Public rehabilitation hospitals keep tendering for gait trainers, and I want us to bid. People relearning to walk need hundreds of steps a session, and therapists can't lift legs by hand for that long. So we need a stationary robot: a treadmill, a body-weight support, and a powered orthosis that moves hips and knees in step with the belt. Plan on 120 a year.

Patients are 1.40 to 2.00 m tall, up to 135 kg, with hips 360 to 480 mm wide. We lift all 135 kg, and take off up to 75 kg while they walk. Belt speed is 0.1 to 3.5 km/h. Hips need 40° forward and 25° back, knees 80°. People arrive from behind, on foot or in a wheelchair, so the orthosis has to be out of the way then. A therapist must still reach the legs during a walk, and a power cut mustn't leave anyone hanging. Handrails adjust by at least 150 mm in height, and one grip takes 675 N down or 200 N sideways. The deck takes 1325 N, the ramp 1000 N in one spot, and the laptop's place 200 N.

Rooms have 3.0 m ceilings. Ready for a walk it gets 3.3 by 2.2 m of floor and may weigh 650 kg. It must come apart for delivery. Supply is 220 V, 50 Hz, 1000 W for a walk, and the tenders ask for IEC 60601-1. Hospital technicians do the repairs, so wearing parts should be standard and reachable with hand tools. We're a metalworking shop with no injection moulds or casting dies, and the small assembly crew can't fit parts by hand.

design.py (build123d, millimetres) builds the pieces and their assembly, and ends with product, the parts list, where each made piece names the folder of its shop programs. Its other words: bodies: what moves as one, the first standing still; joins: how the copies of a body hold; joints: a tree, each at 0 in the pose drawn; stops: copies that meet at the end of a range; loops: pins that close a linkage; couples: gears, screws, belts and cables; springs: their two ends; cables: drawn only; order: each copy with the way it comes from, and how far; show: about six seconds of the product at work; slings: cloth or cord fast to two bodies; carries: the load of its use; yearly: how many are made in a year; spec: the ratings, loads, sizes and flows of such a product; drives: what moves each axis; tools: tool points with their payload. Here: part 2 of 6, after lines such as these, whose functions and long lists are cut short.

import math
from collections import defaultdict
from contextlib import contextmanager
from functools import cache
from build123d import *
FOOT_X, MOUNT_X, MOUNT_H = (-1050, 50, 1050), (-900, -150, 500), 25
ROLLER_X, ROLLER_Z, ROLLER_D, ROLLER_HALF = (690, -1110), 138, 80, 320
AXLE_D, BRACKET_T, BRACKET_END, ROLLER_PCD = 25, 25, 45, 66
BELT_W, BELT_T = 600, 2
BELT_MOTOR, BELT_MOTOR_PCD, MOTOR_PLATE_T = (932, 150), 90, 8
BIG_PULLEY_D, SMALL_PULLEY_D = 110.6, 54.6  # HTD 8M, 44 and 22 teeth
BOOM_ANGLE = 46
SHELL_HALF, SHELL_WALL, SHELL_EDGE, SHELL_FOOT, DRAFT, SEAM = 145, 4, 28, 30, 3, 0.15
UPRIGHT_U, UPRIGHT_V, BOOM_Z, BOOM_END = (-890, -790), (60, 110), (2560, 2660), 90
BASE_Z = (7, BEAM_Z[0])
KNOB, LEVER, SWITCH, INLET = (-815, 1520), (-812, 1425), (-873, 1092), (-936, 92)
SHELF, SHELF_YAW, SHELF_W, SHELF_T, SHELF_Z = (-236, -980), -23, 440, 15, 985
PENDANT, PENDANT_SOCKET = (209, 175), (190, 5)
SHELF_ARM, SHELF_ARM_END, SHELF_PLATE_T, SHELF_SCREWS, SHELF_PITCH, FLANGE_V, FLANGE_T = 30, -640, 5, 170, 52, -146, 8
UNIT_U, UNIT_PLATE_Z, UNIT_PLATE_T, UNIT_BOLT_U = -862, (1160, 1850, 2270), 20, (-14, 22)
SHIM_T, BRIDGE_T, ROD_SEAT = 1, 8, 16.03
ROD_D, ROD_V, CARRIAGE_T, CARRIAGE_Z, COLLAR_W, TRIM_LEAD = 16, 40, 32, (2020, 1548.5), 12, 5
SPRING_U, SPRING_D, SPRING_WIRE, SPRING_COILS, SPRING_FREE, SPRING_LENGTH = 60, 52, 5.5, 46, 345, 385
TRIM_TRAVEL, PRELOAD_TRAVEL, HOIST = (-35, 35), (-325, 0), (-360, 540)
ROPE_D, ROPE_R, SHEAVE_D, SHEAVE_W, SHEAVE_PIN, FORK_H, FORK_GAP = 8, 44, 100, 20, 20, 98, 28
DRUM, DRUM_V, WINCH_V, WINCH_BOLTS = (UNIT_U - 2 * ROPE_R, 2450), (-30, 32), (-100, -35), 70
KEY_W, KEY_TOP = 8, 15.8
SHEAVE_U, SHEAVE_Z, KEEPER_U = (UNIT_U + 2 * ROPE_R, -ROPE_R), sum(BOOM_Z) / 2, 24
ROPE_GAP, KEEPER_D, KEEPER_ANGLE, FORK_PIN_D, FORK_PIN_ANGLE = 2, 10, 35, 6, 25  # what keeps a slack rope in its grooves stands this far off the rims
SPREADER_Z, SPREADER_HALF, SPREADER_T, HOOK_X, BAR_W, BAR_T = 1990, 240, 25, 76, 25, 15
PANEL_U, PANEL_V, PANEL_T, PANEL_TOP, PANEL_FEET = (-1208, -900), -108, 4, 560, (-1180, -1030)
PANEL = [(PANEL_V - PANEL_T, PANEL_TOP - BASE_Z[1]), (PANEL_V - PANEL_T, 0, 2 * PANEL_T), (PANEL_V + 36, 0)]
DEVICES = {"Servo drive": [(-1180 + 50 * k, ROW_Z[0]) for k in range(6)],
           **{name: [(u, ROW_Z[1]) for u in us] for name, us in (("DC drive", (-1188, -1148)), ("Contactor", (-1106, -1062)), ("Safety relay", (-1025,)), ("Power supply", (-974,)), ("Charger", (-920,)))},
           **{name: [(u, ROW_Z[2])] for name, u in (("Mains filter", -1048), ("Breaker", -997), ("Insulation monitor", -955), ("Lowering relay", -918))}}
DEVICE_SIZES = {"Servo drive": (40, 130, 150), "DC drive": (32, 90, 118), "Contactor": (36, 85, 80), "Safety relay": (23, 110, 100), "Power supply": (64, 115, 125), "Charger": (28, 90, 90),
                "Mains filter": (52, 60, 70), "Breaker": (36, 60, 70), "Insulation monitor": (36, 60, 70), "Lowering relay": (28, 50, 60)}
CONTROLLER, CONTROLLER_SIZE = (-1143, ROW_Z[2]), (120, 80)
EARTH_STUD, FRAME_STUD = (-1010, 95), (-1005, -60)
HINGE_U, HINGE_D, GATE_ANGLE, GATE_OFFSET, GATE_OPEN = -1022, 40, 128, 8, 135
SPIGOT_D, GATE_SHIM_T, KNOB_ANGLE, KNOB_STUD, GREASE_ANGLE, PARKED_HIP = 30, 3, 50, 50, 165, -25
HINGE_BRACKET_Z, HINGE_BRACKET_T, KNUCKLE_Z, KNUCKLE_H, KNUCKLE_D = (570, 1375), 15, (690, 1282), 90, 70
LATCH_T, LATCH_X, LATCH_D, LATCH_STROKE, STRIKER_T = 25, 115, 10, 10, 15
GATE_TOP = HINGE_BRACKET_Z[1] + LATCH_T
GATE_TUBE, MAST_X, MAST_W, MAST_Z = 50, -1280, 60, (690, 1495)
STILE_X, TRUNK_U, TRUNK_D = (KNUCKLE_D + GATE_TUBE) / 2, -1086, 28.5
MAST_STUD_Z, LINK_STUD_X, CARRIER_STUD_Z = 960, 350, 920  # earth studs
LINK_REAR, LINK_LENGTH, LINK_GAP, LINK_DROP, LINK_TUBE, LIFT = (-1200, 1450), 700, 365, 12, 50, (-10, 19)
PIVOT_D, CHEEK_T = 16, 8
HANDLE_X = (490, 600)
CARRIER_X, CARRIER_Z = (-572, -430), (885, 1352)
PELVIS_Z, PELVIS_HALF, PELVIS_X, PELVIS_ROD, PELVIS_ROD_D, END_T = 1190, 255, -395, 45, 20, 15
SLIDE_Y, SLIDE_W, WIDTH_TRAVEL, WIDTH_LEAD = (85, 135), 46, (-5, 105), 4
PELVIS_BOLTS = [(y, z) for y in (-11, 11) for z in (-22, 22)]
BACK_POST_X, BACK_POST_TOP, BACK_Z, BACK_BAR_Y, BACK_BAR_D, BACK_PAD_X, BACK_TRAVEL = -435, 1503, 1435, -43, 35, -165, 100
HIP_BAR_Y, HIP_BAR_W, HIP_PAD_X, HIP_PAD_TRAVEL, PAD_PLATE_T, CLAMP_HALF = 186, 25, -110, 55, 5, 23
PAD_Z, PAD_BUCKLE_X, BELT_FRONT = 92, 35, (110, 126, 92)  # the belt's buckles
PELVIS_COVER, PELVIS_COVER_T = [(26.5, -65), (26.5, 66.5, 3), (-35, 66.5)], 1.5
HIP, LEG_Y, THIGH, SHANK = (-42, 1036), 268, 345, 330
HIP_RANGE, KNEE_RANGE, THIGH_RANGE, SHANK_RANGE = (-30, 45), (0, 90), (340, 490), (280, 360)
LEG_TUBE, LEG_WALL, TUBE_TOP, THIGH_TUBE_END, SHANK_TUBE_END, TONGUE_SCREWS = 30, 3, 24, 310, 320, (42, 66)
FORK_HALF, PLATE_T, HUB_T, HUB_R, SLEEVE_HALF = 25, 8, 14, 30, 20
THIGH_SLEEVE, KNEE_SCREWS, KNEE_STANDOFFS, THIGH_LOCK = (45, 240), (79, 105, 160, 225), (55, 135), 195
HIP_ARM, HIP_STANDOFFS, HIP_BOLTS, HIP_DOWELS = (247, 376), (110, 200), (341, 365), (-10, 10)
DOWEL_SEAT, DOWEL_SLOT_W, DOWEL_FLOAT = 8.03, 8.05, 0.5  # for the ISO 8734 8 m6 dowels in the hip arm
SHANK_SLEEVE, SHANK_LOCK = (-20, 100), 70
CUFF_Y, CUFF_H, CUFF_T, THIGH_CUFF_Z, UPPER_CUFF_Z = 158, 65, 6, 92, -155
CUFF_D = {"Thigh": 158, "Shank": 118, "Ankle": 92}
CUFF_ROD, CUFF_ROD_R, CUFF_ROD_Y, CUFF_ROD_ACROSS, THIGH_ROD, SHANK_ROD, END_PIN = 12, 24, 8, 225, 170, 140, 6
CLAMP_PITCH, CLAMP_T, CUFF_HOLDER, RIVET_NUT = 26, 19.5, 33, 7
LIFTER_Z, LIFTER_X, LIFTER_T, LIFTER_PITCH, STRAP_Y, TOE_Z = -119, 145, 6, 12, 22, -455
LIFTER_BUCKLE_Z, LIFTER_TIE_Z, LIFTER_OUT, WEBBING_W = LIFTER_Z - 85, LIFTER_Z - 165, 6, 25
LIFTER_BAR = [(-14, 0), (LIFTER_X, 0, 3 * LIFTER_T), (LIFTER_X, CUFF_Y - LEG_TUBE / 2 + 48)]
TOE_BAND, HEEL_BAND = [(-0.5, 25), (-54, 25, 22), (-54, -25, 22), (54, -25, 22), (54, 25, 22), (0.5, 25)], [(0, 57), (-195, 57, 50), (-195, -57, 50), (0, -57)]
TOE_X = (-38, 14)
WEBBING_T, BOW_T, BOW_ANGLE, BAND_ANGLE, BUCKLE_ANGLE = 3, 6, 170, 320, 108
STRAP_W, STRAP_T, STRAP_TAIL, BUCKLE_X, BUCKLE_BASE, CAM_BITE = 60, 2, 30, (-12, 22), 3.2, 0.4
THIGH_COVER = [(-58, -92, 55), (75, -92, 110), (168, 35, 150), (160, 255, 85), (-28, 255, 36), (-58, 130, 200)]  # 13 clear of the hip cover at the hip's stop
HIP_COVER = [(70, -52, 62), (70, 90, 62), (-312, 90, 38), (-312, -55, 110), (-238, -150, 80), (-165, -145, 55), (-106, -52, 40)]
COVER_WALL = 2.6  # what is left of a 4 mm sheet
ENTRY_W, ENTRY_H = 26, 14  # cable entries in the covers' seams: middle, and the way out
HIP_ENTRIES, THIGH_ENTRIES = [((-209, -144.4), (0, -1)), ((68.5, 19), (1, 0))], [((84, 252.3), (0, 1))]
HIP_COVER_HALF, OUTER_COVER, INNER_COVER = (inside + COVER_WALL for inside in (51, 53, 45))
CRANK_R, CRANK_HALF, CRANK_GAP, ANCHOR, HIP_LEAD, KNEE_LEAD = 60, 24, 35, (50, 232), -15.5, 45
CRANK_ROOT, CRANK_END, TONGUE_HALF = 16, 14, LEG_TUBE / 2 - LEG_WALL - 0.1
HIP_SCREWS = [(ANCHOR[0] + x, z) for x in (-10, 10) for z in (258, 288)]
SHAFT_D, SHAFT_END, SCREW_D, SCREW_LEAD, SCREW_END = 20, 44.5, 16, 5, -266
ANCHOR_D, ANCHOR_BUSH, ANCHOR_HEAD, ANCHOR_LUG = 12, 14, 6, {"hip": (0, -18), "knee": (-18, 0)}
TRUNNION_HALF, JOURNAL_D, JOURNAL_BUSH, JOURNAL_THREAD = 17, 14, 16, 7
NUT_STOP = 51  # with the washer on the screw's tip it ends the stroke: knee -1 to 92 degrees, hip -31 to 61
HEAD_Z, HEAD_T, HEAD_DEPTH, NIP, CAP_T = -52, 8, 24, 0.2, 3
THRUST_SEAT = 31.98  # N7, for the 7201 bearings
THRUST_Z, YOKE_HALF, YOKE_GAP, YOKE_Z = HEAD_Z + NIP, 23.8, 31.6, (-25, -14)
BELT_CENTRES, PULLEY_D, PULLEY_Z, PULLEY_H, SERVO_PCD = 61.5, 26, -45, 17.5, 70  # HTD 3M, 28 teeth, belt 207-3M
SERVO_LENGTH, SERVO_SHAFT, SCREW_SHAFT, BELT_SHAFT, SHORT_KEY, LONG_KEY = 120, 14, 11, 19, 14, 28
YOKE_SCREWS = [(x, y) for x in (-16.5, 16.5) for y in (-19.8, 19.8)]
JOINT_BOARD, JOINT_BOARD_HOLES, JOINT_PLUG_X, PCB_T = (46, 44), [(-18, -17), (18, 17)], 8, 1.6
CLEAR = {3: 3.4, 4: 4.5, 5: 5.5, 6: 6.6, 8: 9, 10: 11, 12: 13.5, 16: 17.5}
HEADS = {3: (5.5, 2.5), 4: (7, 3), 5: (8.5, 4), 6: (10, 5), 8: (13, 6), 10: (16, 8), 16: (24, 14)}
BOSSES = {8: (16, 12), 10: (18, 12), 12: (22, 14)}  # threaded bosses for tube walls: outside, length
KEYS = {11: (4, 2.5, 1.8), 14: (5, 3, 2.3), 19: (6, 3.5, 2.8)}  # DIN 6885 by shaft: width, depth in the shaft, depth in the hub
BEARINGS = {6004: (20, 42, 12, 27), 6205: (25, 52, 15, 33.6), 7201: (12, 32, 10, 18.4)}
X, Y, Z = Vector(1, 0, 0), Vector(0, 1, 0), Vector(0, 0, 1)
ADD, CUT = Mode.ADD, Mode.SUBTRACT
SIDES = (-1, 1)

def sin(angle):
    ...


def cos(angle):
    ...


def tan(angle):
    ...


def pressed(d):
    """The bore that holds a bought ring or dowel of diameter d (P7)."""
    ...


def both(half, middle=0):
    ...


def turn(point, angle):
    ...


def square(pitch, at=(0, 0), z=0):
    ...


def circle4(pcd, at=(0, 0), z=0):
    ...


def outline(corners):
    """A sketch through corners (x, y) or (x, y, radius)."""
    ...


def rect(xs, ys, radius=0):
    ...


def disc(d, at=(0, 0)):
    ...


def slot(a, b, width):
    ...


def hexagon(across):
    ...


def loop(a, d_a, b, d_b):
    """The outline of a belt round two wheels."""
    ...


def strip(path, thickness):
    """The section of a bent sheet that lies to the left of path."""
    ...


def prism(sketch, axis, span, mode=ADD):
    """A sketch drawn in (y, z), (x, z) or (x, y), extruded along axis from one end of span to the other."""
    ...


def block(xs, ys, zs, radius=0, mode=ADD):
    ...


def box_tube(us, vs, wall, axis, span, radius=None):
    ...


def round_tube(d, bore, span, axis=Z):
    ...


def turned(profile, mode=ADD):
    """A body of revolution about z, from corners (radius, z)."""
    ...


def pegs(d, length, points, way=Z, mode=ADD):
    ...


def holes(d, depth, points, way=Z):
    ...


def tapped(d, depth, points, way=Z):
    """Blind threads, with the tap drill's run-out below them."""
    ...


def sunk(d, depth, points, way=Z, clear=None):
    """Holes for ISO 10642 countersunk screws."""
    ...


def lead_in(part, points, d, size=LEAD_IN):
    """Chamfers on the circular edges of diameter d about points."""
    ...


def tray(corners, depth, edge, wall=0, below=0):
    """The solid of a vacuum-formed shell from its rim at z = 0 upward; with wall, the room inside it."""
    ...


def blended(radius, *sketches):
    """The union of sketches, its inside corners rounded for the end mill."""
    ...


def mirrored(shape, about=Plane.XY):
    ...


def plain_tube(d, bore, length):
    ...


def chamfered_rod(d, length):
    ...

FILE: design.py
def make_shelf_arm():
    with BuildPart() as part:
        box_tube(both(SHELF_ARM / 2), both(SHELF_ARM / 2), 3, Y, (SHELF_ARM_END, FLANGE_V - FLANGE_T))
    return part.part


def make_shelf_plate():
    with BuildPart() as part:
        block(both(SHELF_SCREWS / 2 + 15), both(SHELF_SCREWS / 2 + 15), (-SHELF_PLATE_T, 0), 15)
        holes(5, SHELF_PLATE_T, square(SHELF_SCREWS), -Z)
    return part.part


def make_shelf():
    with BuildPart() as part:
        block(both(SHELF_W / 2), both(SHELF_W / 2), (0, SHELF_T), 25)
        sunk(5, SHELF_T, square(SHELF_SCREWS, z=SHELF_T), -Z)
        prism(slot(PENDANT, (SHELF_W, PENDANT[1]), 13), Z, (0, SHELF_T), CUT)
    return part.part


def make_shelf_mat():
    with BuildPart() as part:
        block(both(SHELF_W / 2 - 22), both(SHELF_W / 2 - 22), (0, 4), 12)
    return part.part


def make_panel():
    on_panel = lambda points: [(u, PANEL_V - PANEL_T, z - BASE_Z[1]) for u, z in points]
    with BuildPart() as part:
        prism(strip(PANEL, PANEL_T), X, PANEL_U)
        holes(CLEAR[6], PANEL_T, [(u, PANEL_V + 24, 0) for u in PANEL_FEET])
        holes(16, PANEL_T, on_panel([INLET]), Y)
        holes(4, PANEL_T, on_panel([(u, z + dz) for name, spots in DEVICES.items() for u, z in spots for dz in both(DEVICE_SIZES[name][2] / 2 + 6)]), Y)
        holes(4, PANEL_T, on_panel([EARTH_STUD]), Y)
        holes(3, PANEL_T, on_panel([(CONTROLLER[0] - x, CONTROLLER[1] + y) for x, y in CONTROLLER_HOLES]), Y)
    return part.part


CONTROLLER_PLUGS = [(x, 32) for x in (-40, -14, 12, 38)] + [(x, -32) for x in (-42, -21, 0, 21, 42)]
CONTROLLER_HOLES = [(x, y) for x in both(CONTROLLER_SIZE[0] / 2 - 5) for y in both(CONTROLLER_SIZE[1] / 2 - 5)]


def circuit_board(size, mounting):
    with BuildPart() as part:
        block(both(size[0] / 2), both(size[1] / 2), (0, PCB_T))
        holes(3.2, PCB_T, [(x, y, 0) for x, y in mounting])
    return part.part


def make_controller_board():
    return circuit_board(CONTROLLER_SIZE, CONTROLLER_HOLES)


def make_joint_board():
    return circuit_board(JOINT_BOARD, JOINT_BOARD_HOLES)


# ---------------------------------------------------------------- weight support

def make_unit_plate():
    half, middle = UPRIGHT_V[0] - SHIM_T, UNIT_PLATE_T / 2
    with BuildPart() as part:
        block(both(32), both(half), (0, UNIT_PLATE_T))
        holes(50.1, UNIT_PLATE_T, [(0, 0, 0)])  # 60 mm servo flange: pilot 50, bolt circle 70
        holes(CLEAR[5], UNIT_PLATE_T, circle4(SERVO_PCD))
        holes(ROD_SEAT, UNIT_PLATE_T, [(0, v, 0) for v in both(ROD_V)])
        lead_in(part, [(0, v, z) for v in both(ROD_V) for z in (0, UNIT_PLATE_T)], ROD_SEAT)
        for side in SIDES:
            tapped(8, 17, [(u, side * half, middle) for u in UNIT_BOLT_U], Y * -side)
            holes(6, half - ROD_V, [(0, side * half, middle)], Y * -side)
    return part.part


def bolt_plate(us, height, thick):
    with BuildPart() as part:
        prism(rect(us, both(height / 2), 3), Y, both(thick / 2))
        holes(CLEAR[8], thick, [(u, -thick / 2, 0) for u in UNIT_BOLT_U], Y)
    return part.part


def make_unit_shim():
    """Picked to suit the welded uprights."""
    return bolt_plate((-24, 32), UNIT_PLATE_T, SHIM_T)


def make_bridge_plate():
    """Carries the screws' pull to the upright's side walls."""
    return bolt_plate((-27, 68), 30, BRIDGE_T)


def carriage_stop(length):
    """Stands on a guide rod between unit plate and carriage; its set screw carries only its own weight."""
    with BuildPart() as part:
        round_tube(30, ROD_D + 2, (0, length))
        holes(6, 15, [(0, 0, 20)], Y)
    return part.part


def make_lower_stop():
    return carriage_stop(CARRIAGE_Z[0] + TRIM_TRAVEL[0] - UNIT_PLATE_Z[1] - UNIT_PLATE_T)


def make_upper_stop():
    return carriage_stop(UNIT_PLATE_Z[2] - CARRIAGE_Z[0] - CARRIAGE_T - TRIM_TRAVEL[1])


def make_guide_rod():
    return chamfered_rod(ROD_D, UNIT_PLATE_Z[2] + UNIT_PLATE_T - UNIT_PLATE_Z[0])


def make_carriage():
    with BuildPart() as part:
        prism(outline([(x * a, y * b, 10) for a, b, run in ((1, 1, 1), (-1, 1, -1), (-1, -1, 1), (1, -1, -1)) for x, y in [(74, 16), (16, 58)][::run]]), Z, (0, CARRIAGE_T))
        holes(pressed(24), CARRIAGE_T, [(0, v, 0) for v in both(ROD_V)])
        holes(26, CARRIAGE_T, [(0, 0, 0)])  # M26 x 1.5 for the nut's nose
        holes(8, CARRIAGE_T, [(u, 0, 0) for u in both(SPRING_U)])
        holes(6, CARRIAGE_T, [(u, 0, 0) for u in both(24)])
        lead_in(part, [(0, v, CARRIAGE_T) for v in both(ROD_V)], pressed(24))
    return part.part


def make_support_spring():
    # A coil with a hook in each spring eye
    return plain_tube(SPRING_D, SPRING_D - 2 * SPRING_WIRE, SPRING_LENGTH)


KEEPER = turn((SHEAVE_D / 2 + ROPE_GAP + KEEPER_D / 2, 0), KEEPER_ANGLE)
KEEPERS = [(u + way * KEEPER[0], SHEAVE_Z + KEEPER[1]) for u, way in zip(SHEAVE_U, SIDES)]
FORK_PINS = [turn((0, -(SHEAVE_D / 2 + ROPE_GAP + FORK_PIN_D / 2)), angle) for angle in both(FORK_PIN_ANGLE)]


def make_rope_keeper():
    return plain_tube(KEEPER_D, 0, 2 * UPRIGHT_V[1])


def make_drum_guard():
    """Its tongue stands between the drum's flanges, so that slack turns cannot ride over each other."""
    tip, back, (low, high) = ROPE_R + ROPE_D / 2 + ROPE_GAP, UPRIGHT_U[0] + 12 - DRUM[0], (-DRUM_V[1] + 7, -DRUM_V[0] - 7)
    with BuildPart() as part:
        block((back, back + 25), both(UPRIGHT_V[0]), (0, 10))
        block((tip, back + 10), (low, high), (0, 10), 3)
    return part.part


def make_sheave_fork():
    half = FORK_GAP / 2
    with BuildPart() as part:
        prism(outline([(-32, 0), (32, 0), (32, 55), (22, FORK_H + 20, 18), (-22, FORK_H + 20, 18), (-32, 55)]), Y, both(half + 8))
        prism(rect(both(half), (10, FORK_H + 40), 7.5), X, both(32), CUT)
        holes(pressed(SHEAVE_PIN), 2 * half + 16, [(0, -half - 8, FORK_H)], Y)
        holes(pressed(FORK_PIN_D), 2 * half + 16, [(x, -half - 8, FORK_H + z) for x, z in FORK_PINS], Y)
        holes(20, 20, [(0, 0, 0)])
        holes(CLEAR[6], 10, [(u, 0, 0) for u in both(24)])
    return part.part


def make_sheave():
    bore, outside, width, _ = BEARINGS[6004]
    rim, half, seat_r = SHEAVE_D / 2, SHEAVE_W / 2, pressed(outside) / 2
    with BuildPart() as part:
        turned([(18, -half), (rim - 1, -half), (rim, 1 - half), (rim, half - 1), (rim - 1, half), (outside / 2 + 0.5, half), (seat_r, half - 0.5), (seat_r, -width / 2), (18, -width / 2)])
        revolve(Plane.XZ * slot((ROPE_R, 0), (rim + 5, 0), ROPE_D), Axis.Z, mode=CUT)
    return part.part


def make_fork_spacer():
    return plain_tube(25, SHEAVE_PIN + 1, (FORK_GAP - BEARINGS[6004][2]) / 2 - 0.2)


def make_boom_spacer():
    return plain_tube(25, SHEAVE_PIN + 1, UPRIGHT_V[0] - BEARINGS[6004][2] / 2 - 0.5)


def headed_pin(d, grip, head):
    """A pin with a head and a groove for an E-clip of size 12 (DIN 6799)."""
    r = d / 2
    with BuildPart() as part:
        turned([(0, 4), (head / 2 - 0.8, 4), (head / 2, 3.2), (head / 2, 0), (r, 0), (r, -grip), (6, -grip), (6, -grip - 1.35), (r, -grip - 1.35),
                (r, -grip - 4), (r - 1, -grip - 5), (0, -grip - 5)])
    return part.part


def make_sheave_pin():
    return headed_pin(SHEAVE_PIN, 2 * UPRIGHT_V[1] + 0.3, 28)


def make_drum():
    core, (low, high) = ROPE_R - ROPE_D / 2, DRUM_V
    with BuildPart() as part:
        turned([(13, low), (54, low), (55, low + 1), (55, low + 5), (core, low + 5), (core, high - 5), (55, high - 5), (55, high - 1), (54, high), (13, high), (12.5, high - 0.5), (12.5, low + 0.5)])
        block((0, KEY_TOP), both(KEY_W / 2), DRUM_V, mode=CUT)  # keyway, DIN 6885 8 x 7
        holes(8, core, [(core, 0, -10)], -X)
        holes(9, 5, [(0, 47, high)], -Z)  # the rope's end is knotted behind the flange
    return part.part


def make_spreader_bar():
    with BuildPart() as part:
        prism(rect(both(BAR_W / 2), (0, SPREADER_T), 3), Y, both(SPREADER_HALF + 5))
        holes(10, SPREADER_T, [(0, 0, 0)])
    return part.part


def make_spreader_end():
    with BuildPart() as part:
        prism(rect(both(BAR_W / 2), (-BAR_T, 0), 3), X, both(HOOK_X + 22))
        holes(6, BAR_T, [(x, 0, 0) for x in both(HOOK_X)], -Z)
    return part.part


# ---------------------------------------------------------------- gate and parallelogram

HINGE = turn((HINGE_U, 0), BOOM_ANGLE)
GATE_REACH = (-MAST_W / 2 - HINGE[1] - GATE_OFFSET * cos(GATE_ANGLE)) / sin(GATE_ANGLE)
LINK_FRONT = (LINK_REAR[0] + LINK_LENGTH * cos(LINK_DROP), LINK_REAR[1] - LINK_LENGTH * sin(LINK_DROP))
LINK_STOPS = [turn((65, side * (LINK_TUBE / 2 + 5)), angle - LINK_DROP) for side, angle in zip(SIDES, LIFT)]


PIN_SEAT_Z = HINGE_BRACKET_Z[0] + HINGE_BRACKET_T
PIN_GROUND, PIN_WAIST_D, PIN_LENGTH = HINGE_D - 0.04, HINGE_D - 0.6, GATE_TOP + 10 - PIN_SEAT_Z
PIN_WAIST = (KNUCKLE_Z[0] + KNUCKLE_H + 5 - PIN_SEAT_Z, KNUCKLE_Z[1] - 5 - PIN_SEAT_Z)


def make_hinge_pin():
    """Stands on its shoulder in the lower bracket. The journals are ground and left bare; the waist passes the bushes with its paint on."""
    r, waist, spigot, (low, high) = PIN_GROUND / 2, PIN_WAIST_D / 2, SPIGOT_D / 2, PIN_WAIST
    with BuildPart() as part:
        turned([(0, -HINGE_BRACKET_T), (spigot - 1, -HINGE_BRACKET_T), (spigot, 1 - HINGE_BRACKET_T), (spigot, 0), (r - 1, 0), (r, 1), (r, low), (waist, low), (waist, high), (r, high),
                (r, PIN_LENGTH - 1), (r - 1, PIN_LENGTH), (0, PIN_LENGTH)])
        holes(8, SPIGOT_D, [(-spigot, 0, -HINGE_BRACKET_T / 2)], X)
    return part.part


def make_hinge_collar():
    return plain_tube(60, HINGE_D + 4, KNUCKLE_Z[0] - 2 - GATE_SHIM_T - PIN_SEAT_Z)


def make_gate_shim():
    """Picked from 1 to 5 thick, to suit the two weldments."""
    return plain_tube(60, HINGE_D + 1, GATE_SHIM_T)


def make_knuckle():
    r, half = KNUCKLE_D / 2, KNUCKLE_H / 2
    with BuildPart() as part:
        turned([(22.5, -half), (r - 2, -half), (r, 2 - half), (r, half - 2), (r - 2, half), (22.5, half), (22, half - 0.5), (22, 0.5 - half)])
        for d, angle in ((10, KNOB_ANGLE), (5, GREASE_ANGLE)):
            holes(d, r, [(0, 0, 0)], Vector(*turn((1, 0), angle)))
    return part.part


def make_gate_stile():
    with BuildPart() as part:
        box_tube(both(GATE_TUBE / 2), both(GATE_TUBE / 2), 5, Z, (KNUCKLE_Z[0], GATE_TOP))
    return part.part


def make_gate_arm():
    half, lean = GATE_TUBE / 2, tan(GATE_ANGLE - 90)
    with BuildPart() as part:
        box_tube(both(half), both(30), 5, X, (STILE_X + half, GATE_REACH + half))
        prism(outline([(GATE_REACH - half * lean, -half), (GATE_REACH + half, -half), (GATE_REACH + half, half), (GATE_REACH + half * lean, half)]), Z, both(30), CUT)
        holes(6, 5, [(450, 0, -30)])  # vent
    return part.part


def make_striker():
    with BuildPart() as part:
        block(both(23), both(15), (0, STRIKER_T), 5)
        holes(LATCH_D + 0.5, STRIKER_T, [(0, 0, 0)])
    return part.part


def make_mast():
    with BuildPart() as part:
        box_tube(both(40), both(MAST_W / 2), 5, Z, MAST_Z)
        holes(4, 5, [(0, MAST_W / 2, MAST_STUD_Z)], -Y)
    return part.part


def make_mast_lug():
    with BuildPart() as part:
        prism(outline([(-70, -45, 6), (68, -72, 18), (82, 52, 18), (-70, 38, 6)]), Y, both(CHEEK_T / 2))
        holes(pressed(PIVOT_D), CHEEK_T, [(0, -CHEEK_T / 2, 0)], Y)
        holes(pressed(10), CHEEK_T, [(x, -CHEEK_T / 2, z) for x, z in LINK_STOPS], Y)
    return part.part


def make_spring_lug():
    """The eye's centre is the origin; the welded edge lies 25 behind it."""
    with BuildPart() as part:
        prism(outline([(-25, -28), (14, -14, 12), (14, 14, 12), (-25, 28)]), Y, (0, CHEEK_T))
        holes(8, CHEEK_T, [(0, 0, 0)], Y)
    return part.part


def link(handle):
    half = LINK_TUBE / 2
    with BuildPart() as part:
        box_tube(both(half), both(half), 4, X, (-half, LINK_LENGTH + half))
        holes(20, LINK_TUBE, [(x, -half, 0) for x in (0, LINK_LENGTH)], Y)
        if handle:
            holes(CLEAR[5], 4, [(x, 0, half) for x in HANDLE_X], -Z)
            holes(10, 4, [(x, 0, -half) for x in HANDLE_X])
        else:
            holes(4, 4, [(LINK_STUD_X, 0, -half)])
    return part.part


def make_upper_link():
    return link(True)


def make_lower_link():
    return link(False)


def make_link_bush():
    flange = (MAST_W - LINK_TUBE) / 2 - 0.3
    with BuildPart() as part:
        turned([(PIVOT_D / 2 + 0.03, -14), (9.5, -14), (10.02, -13), (10.02, 0), (14, 0), (14, flange), (PIVOT_D / 2 + 0.5, flange), (PIVOT_D / 2 + 0.03, flange - 0.5)])
    return part.part


def make_pivot_pin():
    return headed_pin(PIVOT_D, MAST_W + 2 * CHEEK_T + 0.3, 24)


def make_carrier_cheek():
    (x0, x1), (z0, z1) = CARRIER_X, CARRIER_Z
    with BuildPart() as part:
        prism(outline([(x0, z0, 25), (x1 - 12, z0), (x1 - 12, z1), (x0, z1, 25)]), Y, both(CHEEK_T / 2))
        holes(pressed(PIVOT_D), CHEEK_T, [(LINK_FRONT[0], -CHEEK_T / 2, LINK_FRONT[1] - dz) for dz in (0, LINK_GAP)], Y)
    return part.part


def make_carrier_web():
    with BuildPart() as part:
        box_tube((-40, 0), both(MAST_W / 2), 5, Z, CARRIER_Z)
        holes(BOSSES[8][0], 5, [(0, y, PELVIS_Z + z) for y, z in PELVIS_BOLTS], -X)
        holes(4, 5, [(0, 0, z) for z in (*both(46, 1000), CARRIER_STUD_Z)], -X)
    return part.part


def make_carrier_cap():
    with BuildPart() as part:
        block((CARRIER_X[1] - 42 - BACK_POST_X, 27), both(MAST_W / 2 + CHEEK_T), (0, 6), 5)
    return part.part


def make_back_post():
    with BuildPart() as part:
        box_tube(both(20), both(20), 3, Z, (CARRIER_Z[1] + 6, BACK_POST_TOP))
    return part.part


def make_cross_clamp():
    with BuildPart() as part:
        block(both(30), (BACK_BAR_Y - 25, 30), both(CLAMP_HALF), 8)
        block(both(20.25), both(20.25), both(CLAMP_HALF), 5.5, CUT)
        holes(BACK_BAR_D + 0.2, 60, [(-30, BACK_BAR_Y, 0)], X)
        holes(6, 12, [(-30, 0, 0)], X)
        holes(6, CLAMP_HALF, [(0, BACK_BAR_Y, CLAMP_HALF)], -Z)
    return part.part


def make_back_bar():
    with BuildPart() as part:
        round_tube(BACK_BAR_D, BACK_BAR_D - 5, (-45, BACK_PAD_X - BACK_POST_X), X)
        holes(pressed(6), BACK_BAR_D, [(x, 0, -BACK_BAR_D / 2) for x in (-33, 33 + BACK_TRAVEL)])
    return part.part


def make_back_plate():
    with BuildPart() as part:
        block(both(92), both(118), (0, 3), 22)
    return part.part


# ---------------------------------------------------------------- pelvis

def make_pelvis_plate():
    with BuildPart() as part:
        prism(rect(both(PELVIS_HALF), both(65)), X, (0, 10))
        holes(CLEAR[8], 10, [(0, y, z) for y, z in PELVIS_BOLTS], X)
        holes(CLEAR[6], 10, [(0, y, z) for y in both(PELVIS_HALF - END_T / 2) for z in both(23)], X)
    return part.part


def make_pelvis_end():
    """Its inner face lies at z = 0; y is up."""
    with BuildPart() as part:
        block(both(25), both(65), (0, END_T), 2)
        holes(PELVIS_ROD_D, 10, [(0, y, 0) for y in both(PELVIS_ROD)])
        holes(14, END_T, [(0, 0, 0)])
        for side in SIDES:
            tapped(6, 14, [(side * 25, y, END_T / 2) for y in both(23)], X * -side)
        tapped(4, 7, [(x, 65, END_T / 2) for x in both(16)], -Y)
        lead_in(part, [(0, y, 0) for y in both(PELVIS_ROD)], PELVIS_ROD_D)
    return part.part


def make_pelvis_rod():
    return chamfered_rod(PELVIS_ROD_D, 2 * (PELVIS_HALF - END_T + 10))


def make_pelvis_cover():
    with BuildPart() as part:
        prism(strip(PELVIS_COVER, PELVIS_COVER_T), Y, both(PELVIS_HALF))
        holes(CLEAR[4], PELVIS_COVER_T, [(x, y, 65) for x in both(16) for y in both(PELVIS_HALF - END_T / 2)])
    return part.part


HIP_ARM_Z, HIP_BAR_STOP = HIP[1] + ANCHOR[0] - PELVIS_Z, SLIDE_W / 2 + HIP_PAD_TRAVEL + 3
HIP_BAR_X = (-HIP_BAR_STOP - 18, HIP_PAD_X - PELVIS_X + 30)


def make_pelvis_slide():
    (y0, y1), tip, (low, high) = SLIDE_Y, LEG_Y - FORK_HALF, both(SLEEVE_HALF, HIP_ARM_Z)
    with BuildPart() as part:
        prism(outline([(y0, low, 10), (tip, low), (tip, high), (y1, high, 10), (y1, 61, 4), (y0, 61, 4)]), X, both(SLIDE_W / 2))
        holes(24, y1 - y0, [(0, y0, z) for z in (0, *both(PELVIS_ROD))], Y)
        prism(rect(both(HIP_BAR_W / 2 + 0.2, HIP_BAR_Y), both(HIP_BAR_W / 2 + 0.2, HIP_ARM_Z), 5.5), X, both(SLIDE_W / 2), CUT)
        holes(pressed(8), 14, [(0, tip, HIP_ARM_Z + z) for z in HIP_DOWELS], -Y)
        holes(6, SLEEVE_HALF, [(0, HIP_BAR_Y, low)])
        tapped(8, 22, [(HIP[0] - z - PELVIS_X, tip, HIP_ARM_Z) for z in HIP_BOLTS], -Y)
    return part.part


def make_hip_bar():
    with BuildPart() as part:
        box_tube(both(HIP_BAR_W / 2), both(HIP_BAR_W / 2), 3, X, HIP_BAR_X)
        holes(pressed(6), HIP_BAR_W, [(x, 0, -HIP_BAR_W / 2) for x in both(HIP_BAR_STOP)])
    return part.part


def make_pad_plate():
    with BuildPart() as part:
        prism(outline([(-35, -14, 6), (35, -14, 6), (60, 40, 20), (60, 148, 20), (-60, 148, 20), (-60, 40, 20)]), Y, both(PAD_PLATE_T / 2))
        holes(5, PAD_PLATE_T, [(PAD_BUCKLE_X, -PAD_PLATE_T / 2, PAD_Z)], Y)
    return part.part


def belt_path():
    x, y = HIP_PAD_X + PAD_BUCKLE_X, HIP_BAR_Y + HIP_BAR_W / 2 + PAD_PLATE_T + BUCKLE_BASE
    half = [(x - BUCKLE_X[1] - 2 * STRAP_TAIL, y), (x - BUCKLE_X[0] + 15, y, 8), BELT_FRONT]
    return half + [(c[0], -c[1], *c[2:]) for c in half[::-1]]


def make_pelvis_belt():
    """Draws the pelvis back against the pads; it is let out through its buckles to set the width."""
    with BuildPart() as part:
        prism(strip(belt_path(), STRAP_T), Z, both(STRAP_W / 2))
    return part.part

# ---------------------------------------------------------------- joint drive

def crank(tongue):
    """The lever lies along x; the tongue that carries the next tube stands at an angle to it."""
    half = TONGUE_HALF
    with BuildPart() as part:
        lever = loop((0, 0), 44, (CRANK_R, 0), 2 * CRANK_END)
        prism(lever, Y, both(CRANK_HALF))
        prism(blended(8, lever, Rot(0, 0, tongue) * rect((0, 80), both(half), 2)), Y, both(half))
        round_tube(26, 0, both(FORK_HALF), Y)
        block((CRANK_ROOT, CRANK_R + CRANK_END + 1), both(CRANK_GAP / 2), both(23), mode=CUT)
        holes(SHAFT_D, 2 * FORK_HALF, [(0, -FORK_HALF, 0)], Y)
        holes(JOURNAL_BUSH, 2 * CRANK_HALF, [(CRANK_R, -CRANK_HALF, 0)], Y)
        holes(5, 2 * half, [(r * cos(tongue), -half, r * sin(tongue)) for r in TONGUE_SCREWS], Y)
        holes(pressed(6), 46, [(0, 0, -23)])
    return part.part


def make_hip_crank():
    return crank(180 - HIP_LEAD)


def make_knee_crank():
    return crank(-90 - KNEE_LEAD)


def make_joint_shaft():
    """Not magnetic, since its end carries the angle sensor's magnet; the bearing seats are k5."""
    r, low = SHAFT_D / 2, -FORK_HALF - BEARINGS[6004][2]
    with BuildPart() as part:
        turned([(0, low), (r - 0.5, low), (r, low + 0.5), (r, -low), (r - 1, 1 - low), (6, 1 - low), (6, SHAFT_END), (3.05, SHAFT_END), (3.05, SHAFT_END - 3), (0, SHAFT_END - 3)])
        holes(pressed(6), SHAFT_D, [(-r, 0, 0)], X)
    return part.part


def fork_plate(profile, screws, standoffs, lug, lock=()):
    """Drawn in the joint's (x, z), inner face at z = 0."""
    bore, outside, width, _ = BEARINGS[6004]
    with BuildPart() as part:
        prism(blended(10, outline(profile), disc(2 * HUB_R)), Z, (0, PLATE_T))
        prism(disc(2 * HUB_R), Z, (0, HUB_T))
        holes(pressed(outside), width, [(0, 0, 0)])
        holes(34, HUB_T, [(0, 0, 0)])
        holes(ANCHOR_D, PLATE_T, [(*ANCHOR, 0)])
        holes(CLEAR[5], PLATE_T, [(*p, 0) for p in screws])
        holes(4, PLATE_T, [(*p, 0) for p in (*standoffs, (ANCHOR[0] + lug[0], ANCHOR[1] + lug[1]))])
        holes(3, HUB_T, [(x * side, y, 0) for x, y in JOINT_BOARD_HOLES for side in SIDES])
        if lock:
            holes(CLEAR[6], PLATE_T, [(*lock, 0)])
        lead_in(part, [(0, 0, 0)], pressed(outside))
    return part.part


def make_knee_plate_a():
    w, (ax, az), top = SLEEVE_HALF, ANCHOR, THIGH_SLEEVE[1]
    profile = [(-w, 0), (w, 0), (w, az - 55, 30), (ax + 13, az - 12, 10), (ax + 13, az + 12, 11), (w, top, 20), (-w, top - 2, 8)]
    return fork_plate(profile, [(0, z) for z in KNEE_SCREWS], [(0, z) for z in KNEE_STANDOFFS], ANCHOR_LUG["knee"], (0, THIGH_LOCK))


def make_knee_plate_b():
    return mirrored(make_knee_plate_a())


def make_hip_plate_a():
    low, high = both(SLEEVE_HALF, ANCHOR[0])
    profile = [(-15, 15), (15, -15), (high, 35, 30), (high, 298, 8), (low, 298, 8), (low, 50, 20)]
    return fork_plate(profile, HIP_SCREWS, [(ANCHOR[0], z) for z in HIP_STANDOFFS], ANCHOR_LUG["hip"])


def make_hip_plate_b():
    return mirrored(make_hip_plate_a())


def sleeve(span):
    prism(rect(both(SLEEVE_HALF), both(FORK_HALF), 3), Z, span)
    prism(rect(both(LEG_TUBE / 2 + 0.2), both(LEG_TUBE / 2 + 0.2), 2), Z, span, CUT)


HIP_DOWEL_Z = sum(HIP_BOLTS) / 2
DOWEL_SLOT = [(x, HIP_DOWEL_Z) for x in both(DOWEL_FLOAT, HIP_DOWELS[0])]


def make_hip_arm():
    """Slips onto the slide's dowels: a reamed hole locates it, and a slot along their line clocks it. Both walls have them, for either leg."""
    with BuildPart() as part:
        sleeve(HIP_ARM)
        holes(5, 2 * FORK_HALF, [(x - ANCHOR[0], -FORK_HALF, z) for x, z in HIP_SCREWS], Y)
        holes(CLEAR[8], 2 * FORK_HALF, [(0, -FORK_HALF, z) for z in HIP_BOLTS], Y)
        holes(DOWEL_SEAT, 2 * FORK_HALF, [(HIP_DOWELS[1], -FORK_HALF, HIP_DOWEL_Z)], Y)
        prism(slot(*DOWEL_SLOT, DOWEL_SLOT_W), Y, both(FORK_HALF), CUT)
    return part.part


def make_thigh_sleeve():
    with BuildPart() as part:
        sleeve(THIGH_SLEEVE)
        holes(5, 2 * FORK_HALF, [(0, -FORK_HALF, z) for z in KNEE_SCREWS], Y)
        holes(6, 2 * FORK_HALF, [(0, -FORK_HALF, THIGH_LOCK)], Y)
        holes(5, SLEEVE_HALF, [(-SLEEVE_HALF, 0, THIGH_LOCK)], X)
    return part.part


def make_shank_sleeve():
    with BuildPart() as part:
        sleeve(SHANK_SLEEVE)
        holes(5, 2 * FORK_HALF, [(0, -FORK_HALF, z) for z in both(CLAMP_PITCH / 2)], Y)
        holes(6, 2 * FORK_HALF, [(0, -FORK_HALF, SHANK_LOCK)], Y)
        holes(5, SLEEVE_HALF, [(-SLEEVE_HALF, 0, SHANK_LOCK)], X)
    return part.part


def leg_tube(end, lengths, stop, screws=()):
    """A telescoping tube; the stop screw, which lies stop above the link's end, runs in its slot."""
    half = LEG_TUBE / 2
    with BuildPart() as part:
        box_tube(both(half), both(half), LEG_WALL, Z, (-end, -TUBE_TOP), LEG_WALL)
        holes(CLEAR[5], LEG_TUBE, [(0, -half, -r) for r in TONGUE_SCREWS], Y)
        prism(slot((0, stop - lengths[0] - 0.5), (0, stop - lengths[1] + 0.5), 6), X, (-half, 0), CUT)
        if screws:
            holes(RIVET_NUT, LEG_TUBE, [(x, -half, z) for x, z in screws], Y)
            lead_in(part, [(x, y, z) for x, z in screws for y in both(half)], RIVET_NUT)
    return part.part


def make_thigh_tube():
    return leg_tube(THIGH_TUBE_END, THIGH_RANGE, THIGH_LOCK)


def make_shank_tube():
    return leg_tube(SHANK_TUBE_END, SHANK_RANGE, SHANK_LOCK, [(0, z) for z in both(CLAMP_PITCH / 2, UPPER_CUFF_Z)] + [(x, LIFTER_Z) for x in both(LIFTER_PITCH / 2)])


def make_drive_head():
    width = BEARINGS[7201][2]
    with BuildPart() as part:
        block((-22, 22), both(CRANK_HALF), (-HEAD_DEPTH, 0), 5)
        half = [(0, CRANK_HALF), (22, CRANK_HALF, 10), (BELT_CENTRES - 28, 30, 6), (BELT_CENTRES + 30, 30, 6)]
        prism(outline(half + [(c[0], -c[1], *c[2:]) for c in half[::-1]]), Z, (-HEAD_T, 0))
        holes(THRUST_SEAT, 2 * width - NIP, [(0, 0, 0)], -Z)
        holes(26, 30, [(0, 0, 0)], -Z)
        holes(51, HEAD_T, [(BELT_CENTRES, 0, 0)], -Z)  # 60 mm servo flange: pilot 50, bolt circle 70; the play sets the belt
        holes(4, HEAD_T, circle4(SERVO_PCD, (BELT_CENTRES, 0)), -Z)
        tapped(4, 10, [(x, y, 0) for x, y in YOKE_SCREWS], -Z)
        lead_in(part, [(0, 0, 0)], THRUST_SEAT)
    return part.part


def make_nut_stop():
    """Hangs under the drive head; the ball nut meets it before the knee can be overstretched."""
    with BuildPart() as part:
        turned([(9, -3), (12.5, -3), (13.02, -2.5), (13.02, 0), (15, 0), (15, NUT_STOP - 0.5), (14.5, NUT_STOP), (9, NUT_STOP)])
    return part.part


def make_bearing_cap():
    """The thrust bearings' outer rings stand proud of the head, so the yoke's screws clamp them under it all round."""
    with BuildPart() as part:
        block(both(22), both(CRANK_HALF), (0, CAP_T), 5)
        holes(27, CAP_T, [(0, 0, 0)])
        holes(CLEAR[4], CAP_T, [(x, y, 0) for x, y in YOKE_SCREWS])
    return part.part


def make_yoke():
    """Bridges the pulley. It swings on the anchor pin in two bushes, which also take the motor's reaction."""
    foot, (roof, top) = THRUST_Z + CAP_T, YOKE_Z
    with BuildPart() as part:
        prism(outline([(-21, foot), (21, foot), (21, top), (12, top), (12, 12, 11), (-12, 12, 11), (-12, top), (-21, top)]), Y, both(YOKE_HALF))
        block(both(21), both(YOKE_GAP / 2), (foot, roof), mode=CUT)
        holes(ANCHOR_BUSH, 2 * YOKE_HALF, [(0, -YOKE_HALF, 0)], Y)
        holes(CLEAR[4], top - foot, [(x, y, top) for x, y in YOKE_SCREWS], -Z)
        lead_in(part, [(0, y, 0) for y in both(YOKE_HALF)], ANCHOR_BUSH)
    return part.part


def make_trunnion():
    with BuildPart() as part:
        block(both(TRUNNION_HALF), both(TRUNNION_HALF), (-9, 22), 3)
        holes(26, 13, [(0, 0, 22)], -Z)  # M26 x 1.5 for the nut's nose
        holes(24.5, 16, [(0, 0, 22)], -Z)
        holes(SCREW_D + 3, 31, [(0, 0, 22)], -Z)
        holes(10, 2 * TRUNNION_HALF, [(0, -TRUNNION_HALF, 0)], Y)  # M10 x 1
    return part.part


def make_trunnion_pin(stock=0):
    """Screwed home on its shoulder, M10 x 1; stock is left on the journal for grinding."""
    r, length = (JOURNAL_D + stock) / 2, CRANK_HALF - TRUNNION_HALF
    with BuildPart() as part:
        turned([(0, -JOURNAL_THREAD), (4.4, -JOURNAL_THREAD), (5, 0.6 - JOURNAL_THREAD), (5, -1.5), (4.3, -1.5), (4.3, 0), (r, 0), (r, length - 0.3), (r - 0.3, length), (0, length)])
        prism(hexagon(5), Z, (-JOURNAL_THREAD, length), CUT)
    return part.part


# ---------------------------------------------------------------- leg covers and cuffs

def cover(corners, depth, edge, notches, screws, settings=()):
    with BuildPart() as part:
        add(tray(corners, depth, edge))
        add(tray(corners, depth, edge, COVER_WALL, 1), mode=CUT)
        split(bisect_by=Plane.XY.offset(SEAM))
        for xs, ys, height in notches:
            block(xs, ys, (-1, height), mode=CUT)
        holes(CLEAR[4], COVER_WALL, [(*p, depth) for p in screws], -Z)
        if settings:
            holes(8, COVER_WALL + 2, [(*p, depth) for p in settings], -Z)
    return part.part


def entry_notches(entries):
    return [(*[both(15 if out else ENTRY_W / 2, at) for at, out in zip(middle, way)], ENTRY_H / 2) for middle, way in entries]


HIP_NOTCHES = [((-66, 80), (-80, -8), 20), ((-325, -290), both(SLEEVE_HALF + 1, ANCHOR[0]), FORK_HALF + 1), *entry_notches(HIP_ENTRIES)]
THIGH_NOTCHES = [((-70, 18), (-100, 18), 20), (both(16.5), (235, 265), 17), *entry_notches(THIGH_ENTRIES)]
ROD_NOTCH = ((-65, -25), both(8, THIGH_CUFF_Z), 48)
HIP_COVER_SHAPE, OUTER_SHAPE, INNER_SHAPE = (HIP_COVER, HIP_COVER_HALF, 26), (THIGH_COVER, OUTER_COVER, 30), (THIGH_COVER, INNER_COVER, 18)


@cache
def make_hip_cover_a():
    return cover(*HIP_COVER_SHAPE, HIP_NOTCHES, [(-z, ANCHOR[0]) for z in HIP_STANDOFFS])


def make_hip_cover_b():
    return mirrored(make_hip_cover_a())


@cache
def make_right_outer_cover():
    return cover(*OUTER_SHAPE, THIGH_NOTCHES + [ROD_NOTCH], [(0, z) for z in KNEE_STANDOFFS], [(0, THIGH_LOCK), (0, THIGH_CUFF_Z)])


def make_left_outer_cover():
    return mirrored(make_right_outer_cover())


@cache
def make_left_inner_cover():
    return cover(*INNER_SHAPE, THIGH_NOTCHES, [(0, z) for z in KNEE_STANDOFFS])


def make_right_inner_cover():
    return mirrored(make_left_inner_cover())


def make_cuff_clamp():
    with BuildPart() as part:
        block(both(16), both(20), (0, CLAMP_T), 4)
        prism(rect(both(CUFF_ROD / 2 + 0.05), both(CUFF_ROD / 2 + 0.05, CUFF_ROD_Y)), X, both(16), CUT)
        holes(CLEAR[5], CLAMP_T, [(0, y, 0) for y in both(CLAMP_PITCH / 2)])
        holes(10, CLAMP_T, [(0, y, 13) for y in both(CLAMP_PITCH / 2)])
        holes(6, CLAMP_T, [(0, 0, CUFF_ROD_Y)])
    return part.part


def rod_path(length):
    return [(length, 0, 0), (0, 0, 0), (0, CUFF_ROD_ACROSS, 0)]


def rod_pins(length):
    return [(length - END_PIN, 0), (0, CUFF_ROD_ACROSS - END_PIN)]


def cuff_rod(length):
    """Square, so that the cuff cannot turn on it; a pin in each end keeps clamp and holder on."""
    half = CUFF_ROD / 2
    with BuildPart() as part:
        prism(strip([(-half, CUFF_ROD_ACROSS), (-half, -half, CUFF_ROD_R + half), (length, -half)], CUFF_ROD), Z, both(half))
        holes(3, CUFF_ROD, [(*p, -half) for p in rod_pins(length)])
    return part.part


def make_thigh_rod():
    return cuff_rod(THIGH_ROD)


def make_shank_rod():
    return cuff_rod(SHANK_ROD)


def make_cuff_holder():
    with BuildPart() as part:
        prism(rect(both(10), both(15), 2), X, (-12, CUFF_HOLDER))
        prism(rect(both(CUFF_ROD / 2 + 0.05), both(CUFF_ROD / 2 + 0.05)), Y, both(10), CUT)
        holes(6, 15, [(0, 0, 15)], -Z)
    return part.part


def rolled(d, thickness, width, sweep_angle, threads=()):
    """A strip rolled about z, its middle on the -x side; threads are the angles of M5 holes."""
    with BuildPart() as part:
        section = Plane.XZ * rect((d / 2, d / 2 + thickness), both(width / 2))
        revolve(section.rotate(Axis.Z, 180 - sweep_angle / 2), Axis.Z, sweep_angle)
        for angle in threads:
            holes(5, d, [(0, 0, 0)], Vector(*turn((1, 0), angle)))
    return part.part


def cuff_bow(size):
    return rolled(CUFF_D[size] + 2 * CUFF_T, BOW_T, 50, BOW_ANGLE, both(BUCKLE_ANGLE))


def cuff_band(size):
    """The padding; it is open in front, where the strap draws it in."""
    return rolled(CUFF_D[size], CUFF_T, CUFF_H, BAND_ANGLE)


def strap_path(size):
    """From one buckle's tail round the front of the padding to the other's."""
    r = CUFF_D[size] / 2 + CUFF_T
    tail, mouth = (turn((r + BOW_T + BUCKLE_BASE, x), BUCKLE_ANGLE) for x in (BUCKLE_X[1] + STRAP_TAIL, BUCKLE_X[0] - 3))
    wrap = math.degrees(math.atan2(mouth[1], mouth[0]) - math.acos(r / math.hypot(*mouth)))
    return [tail, (*mouth, 4), (r / cos(wrap), 0, r), (mouth[0], -mouth[1], 4), (tail[0], -tail[1])]


def cuff_strap(size):
    """Closes the cuff; each end is pulled tight through a cam buckle on the bow."""
    with BuildPart() as part:
        prism(strip(strap_path(size), STRAP_T), Z, both(STRAP_W / 2))
    return part.part


def make_thigh_bow():
    return cuff_bow("Thigh")


def make_thigh_band():
    return cuff_band("Thigh")


def make_thigh_strap():
    return cuff_strap("Thigh")


def make_shank_bow():
    return cuff_bow("Shank")


def make_shank_band():
    return cuff_band("Shank")


def make_shank_strap():
    return cuff_strap("Shank")


def make_ankle_bow():
    return cuff_bow("Ankle")


def make_ankle_band():
    return cuff_band("Ankle")


def make_ankle_strap():
    return cuff_strap("Ankle")


def make_lifter_bar():
    """Lies on the shank tube's inner side, and turns in across the shin."""
    across = CUFF_Y - LEG_TUBE / 2
    with BuildPart() as part:
        prism(strip(LIFTER_BAR, LIFTER_T), Z, both(12.5))
        holes(CLEAR[5], LIFTER_T, [(x, 0, 0) for x in both(LIFTER_PITCH / 2)], Y)
        holes(4, LIFTER_T, [(LIFTER_X, y, 0) for y in both(STRAP_Y, across)], -X)
    return part.part


def make_lifter_hanger():
    with BuildPart() as part:
        prism(rect(both(WEBBING_W / 2), (LIFTER_BUCKLE_Z - 20, LIFTER_Z + 11), 3), X, (0, WEBBING_T))
        holes(CLEAR[4], WEBBING_T, [(0, 0, LIFTER_Z)], X)
    return part.part


def make_lifter_strap():
    """Its tail is pulled up through the buckle until the springs lift the foot."""
    low, top, half = TOE_Z + 58 + WEBBING_T, LIFTER_Z - 15, WEBBING_W / 2
    with BuildPart() as part:
        prism(outline([(6, low), (6, low + 10), (half, low + 30), (half, top, 3), (-half, top, 3), (-half, low + 30), (-6, low + 10), (-6, low)]), X, (0, WEBBING_T))
    return part.part


def make_lifter_tie():
    with BuildPart() as part:
        prism(rect(both(STRAP_Y + WEBBING_W / 2), both(WEBBING_W / 2)), X, (0, WEBBING_T))
    return part.part


def make_toe_band():
    """Runs unbroken under the sole; its ends meet on top, under the lap."""
    with BuildPart() as part:
        prism(strip(TOE_BAND, WEBBING_T), X, TOE_X)
        holes(CLEAR[4], WEBBING_T, [(0, y, 25) for y in both(STRAP_Y)], -Z)
    return part.part


def make_toe_lap():
    with BuildPart() as part:
        block(TOE_X, both(32), (0, WEBBING_T))
        holes(CLEAR[4], WEBBING_T, [(0, y, 0) for y in both(STRAP_Y)])
    return part.part


def make_heel_band():
    with BuildPart() as part:
        prism(strip(HEEL_BAND, WEBBING_T), Z, both(12.5))
    return part.part


# ---------------------------------------------------------------- bought pieces

@cache
def make_screw(kind, d, length):
    head, key = HEADS[d]
    r = d / 2
    shank = [(0, -length), (r - 0.5, -length), (r, 0.5 - length)]
    with BuildPart() as part:
        if kind == "Cap":
            top = d
            turned([*shank, (r, 0), (head / 2, 0), (head / 2, 0.9 * d), (head / 2 - 0.1 * d, d), (0, d)])
        elif kind == "Button":
            top, key, head = 0.55 * d, round(0.62 * d * 2) / 2, 1.9 * d if d < 6 else 1.75 * d
            turned([*shank, (r, 0), (head / 2, 0), (head / 2, 0.08 * d), (0.72 * d, 0.34 * d), (0.4 * d, top), (0, top)])
        elif kind == "Sunk":
            top, key = 0, round(0.62 * d * 2) / 2
            turned([*shank, (r, -0.62 * d), (1.12 * d, 0), (0, 0)])
        else:
            top, key = 0, r
            turned([*shank, (r, 0), (0, 0)])
        prism(hexagon(key), Z, (top - 0.4 * d, top), CUT)
    return part.part


@cache
def make_dowel(d, length):
    with BuildPart() as part:
        turned([(0, 0), (0.4 * d, 0), (d / 2, 0.1 * d), (d / 2, length - 0.1 * d), (0.4 * d, length), (0, length)])
    return part.part


@cache
def make_standoff(d, length):
    """Male at its foot, female at its top."""
    with BuildPart() as part:
        prism(hexagon(round(1.6 * d)), Z, (0, length))
        pegs(d, d + 2, [(0, 0, 0)], -Z)
        holes(d, min(3 * d, length - 1), [(0, 0, length)], -Z)
    return part.part


def thin_nut(d, across, height):
    with BuildPart() as part:
        prism(hexagon(across), Z, (0, height))
        holes(d, height, [(0, 0, 0)])
    return part.part


def make_lock_nut():
    return thin_nut(12, 18, 6)


def make_foot_nut():
    return thin_nut(12, 18, 6)


def make_hook_nut():
    return thin_nut(6, 10, 5.2)


def make_inlet_nut():
    return thin_nut(3, 5.5, 2.4)


def make_panel_nut():
    return thin_nut(16, 24, 8)


def make_e_clip():
    with BuildPart() as part:
        round_tube(23, 12, (0, 1.3))
        block(both(5.2), (0, 12), (0, 1.3), mode=CUT)
    return part.part


def make_inner_ring(size):
    bore, _, width, ring = BEARINGS[size]
    return plain_tube(ring, bore, width)


def make_outer_ring(size):
    _, outside, width, ring = BEARINGS[size]
    return plain_tube(outside, ring + 0.4, width)


def flanged_bush(bore, d, length, flange, thick):
    with BuildPart() as part:
        turned([(bore / 2, 0.5 - length), (bore / 2 + 0.5, -length), (d / 2, -length), (d / 2, 0), (flange / 2, 0), (flange / 2, thick), (bore / 2 + 0.5, thick), (bore / 2, thick - 0.5)])
    return part.part


def make_knuckle_bush():
    return flanged_bush(HINGE_D + 0.08, 44.06, 23, 52, 2)


def make_screw_bush():
    return flanged_bush(12.06, 14.04, 12, 20, 1)


def make_crank_bush():
    return plain_tube(JOURNAL_BUSH + 0.04, JOURNAL_D + 0.05, 6)


def make_slide_bush():
    return plain_tube(24.04, PELVIS_ROD_D + 0.06, SLIDE_Y[1] - SLIDE_Y[0])


def make_linear_bush():
    return plain_tube(24, ROD_D + 0.04, 30)


def make_levelling_foot():
    with BuildPart() as part:
        turned([(0, 0), (30, 0), (30, 6), (12, 14), (9, 14), (9, 19), (6, 19), (6, 60), (0, 60)])
    return part.part


def make_column_foot():
    """Set with a flat spanner under the base plate."""
    with BuildPart() as part:
        prism(hexagon(36), Z, (0, 6))
        round_tube(12, 0, (6, 26))
    return part.part


def make_deck_mount():
    with BuildPart() as part:
        round_tube(30, 0, (0, MOUNT_H))
        pegs(8, 12, [(0, 0, 0)], -Z)
        holes(8, 12, [(0, 0, MOUNT_H)], -Z)
    return part.part


def belt(a, d_a, b, d_b, thickness, span):
    with BuildPart() as part:
        prism(loop(a, d_a + 2 * thickness, b, d_b + 2 * thickness), Z, span)
        prism(loop(a, d_a, b, d_b), Z, span, CUT)
    return part.part


def make_running_belt():
    return belt((ROLLER_X[0], 0), ROLLER_D, (ROLLER_X[1], 0), ROLLER_D, BELT_T, both(BELT_W / 2))


def make_drive_belt():
    return belt((ROLLER_X[0], ROLLER_Z), BIG_PULLEY_D, BELT_MOTOR, SMALL_PULLEY_D, 2.5, both(10))


def make_joint_belt():
    return belt((0, 0), PULLEY_D, (BELT_CENTRES, 0), PULLEY_D, 1.2, both(4.5))


def toothed(d, teeth, span, flange, groove):
    """The toothed rim of a pulley between its two flanges."""
    prism(disc(d), Z, span)
    holes(groove, span[1] - span[0], [(*turn((d / 2 - groove / 6, 0), 360 * k / teeth), span[0]) for k in range(teeth)])
    for zs in ((span[0] - 1, span[0]), (span[1], span[1] + 1)):
        prism(disc(d + flange), Z, zs)


def make_roller_pulley():
    with BuildPart() as part:
        toothed(BIG_PULLEY_D, 44, (20, 42), 6, 4.6)
        round_tube(ROLLER_D + 10, 0, (0, 19))
        holes(54, 43, [(0, 0, 0)])
        holes(ROLLER_D, 33, [(0, 0, 10)])
        holes(CLEAR[5], 10, circle4(ROLLER_PCD))
    return part.part


def keyed_bore(d, length):
    width, _, depth = KEYS[d]
    holes(d, length, [(0, 0, 0)])
    block((0, d / 2 + depth), both(width / 2 + 0.01), (0, length), mode=CUT)


def keyseat(d, length, middle):
    width, depth, _ = KEYS[d]
    prism(slot((0, middle - (length - width) / 2), (0, middle + (length - width) / 2), width), X, (d / 2 - depth, d), CUT)


def make_key(width, length):
    with BuildPart() as part:
        prism(slot(((width - length) / 2, 0), ((length - width) / 2, 0), width), Z, (0, width))
    return part.part


def make_motor_pulley():
    with BuildPart() as part:
        toothed(SMALL_PULLEY_D, 22, (13, 35), 6, 4.6)
        round_tube(42, 0, (0, 12))
        keyed_bore(BELT_SHAFT, 36)
        holes(6, 21, [(0, 21, 6)], -Y)
    return part.part


def joint_pulley(bore):
    with BuildPart() as part:
        toothed(PULLEY_D, 28, (7, PULLEY_H - 1), 4.4, 1.8)
        round_tube(24, 0, (0, 6))
        keyed_bore(bore, PULLEY_H)
        holes(3, 12, [(0, 12, 3)], -Y)
    return part.part


def make_servo_pulley():
    return joint_pulley(SERVO_SHAFT)


def make_screw_pulley():
    return joint_pulley(SCREW_SHAFT)


def motor_case(flange, length, pilot, shaft, front=8):
    """A servo's case below its flange at z = 0, with its corners relieved for the screws."""
    half, corner = flange / 2, flange / 5 + 4
    block(both(half), both(half), (-front, 0), 4)
    prism(outline([turn(p, 90 * k) for k in range(4) for p in ((half, half - corner), (half - corner, half))]), Z, (-length, -front))
    round_tube(pilot, 0, (0, 3))
    holes(shaft + 0.1, 43, [(0, 0, 3)], -Z)


def motor_shaft(d, length, key):
    with BuildPart() as part:
        round_tube(d, 0, (-40, length))
        keyseat(d, key, length - 1 - key / 2)
    return part.part


def make_joint_motor():
    with BuildPart() as part:
        motor_case(60, SERVO_LENGTH, 50, SERVO_SHAFT)
        block(both(8), (29, 40), (2 - SERVO_LENGTH, 25 - SERVO_LENGTH), 2)  # keyed plug for power and encoder
        holes(CLEAR[4], 8, circle4(SERVO_PCD), -Z)
    return part.part


def make_joint_motor_shaft():
    return motor_shaft(SERVO_SHAFT, 30, SHORT_KEY)


def make_belt_motor():
    with BuildPart() as part:
        motor_case(80, 235, 70, BELT_SHAFT, 85)
        holes(6, 16, circle4(BELT_MOTOR_PCD), -Z)
    return part.part


def make_belt_motor_shaft():
    return motor_shaft(BELT_SHAFT, 46, LONG_KEY)


def screw_motor(length):
    with BuildPart() as part:
        motor_case(60, length, 50, SCREW_D, 40)
        holes(5, 14, circle4(SERVO_PCD), -Z)
    return part.part


def make_trim_motor():
    return screw_motor(140)


def make_preload_motor():
    return screw_motor(170)


def make_trim_screw():
    with BuildPart() as part:
        round_tube(SCREW_D, 0, (-40, 208))
    return part.part


def make_preload_screw():
    with BuildPart() as part:
        round_tube(SCREW_D, 0, (-40, 420))
    return part.part


def make_ball_nut():
    """Its shoulder lies at z = 0, the M26 x 1.5 nose below."""
    with BuildPart() as part:
        turned([(SCREW_D / 2 + 0.05, -12), (13, -12), (13, 0), (16, 0), (16, 39), (15, 40), (SCREW_D / 2 + 0.05, 40)])
    return part.part


def make_ball_screw():
    shoulder, r, top = THRUST_Z - 2 * BEARINGS[7201][2], SCREW_SHAFT / 2, PULLEY_Z + PULLEY_H
    with BuildPart() as part:
        turned([(0, SCREW_END - 3), (9.2, SCREW_END - 3), (9.2, SCREW_END), (8, SCREW_END), (8, shoulder), (6, shoulder), (6, PULLEY_Z), (r, PULLEY_Z), (r, top - 0.5), (r - 0.5, top), (0, top)])
        keyseat(SCREW_SHAFT, SHORT_KEY, PULLEY_Z + PULLEY_H / 2)
    return part.part


def make_width_screw():
    inner = PELVIS_HALF - END_T - 1.2
    with BuildPart() as part:
        turned([(0, -inner - 15), (6, -inner - 15), (6, -inner), (8, -inner), (8, inner), (6, inner), (6, inner + 55), (0, inner + 55)])
        block(both(6), (5.5, 6), (inner + 25, inner + 55), mode=CUT)
    return part.part


def make_width_nut():
    return plain_tube(24.04, 16.1, 40)
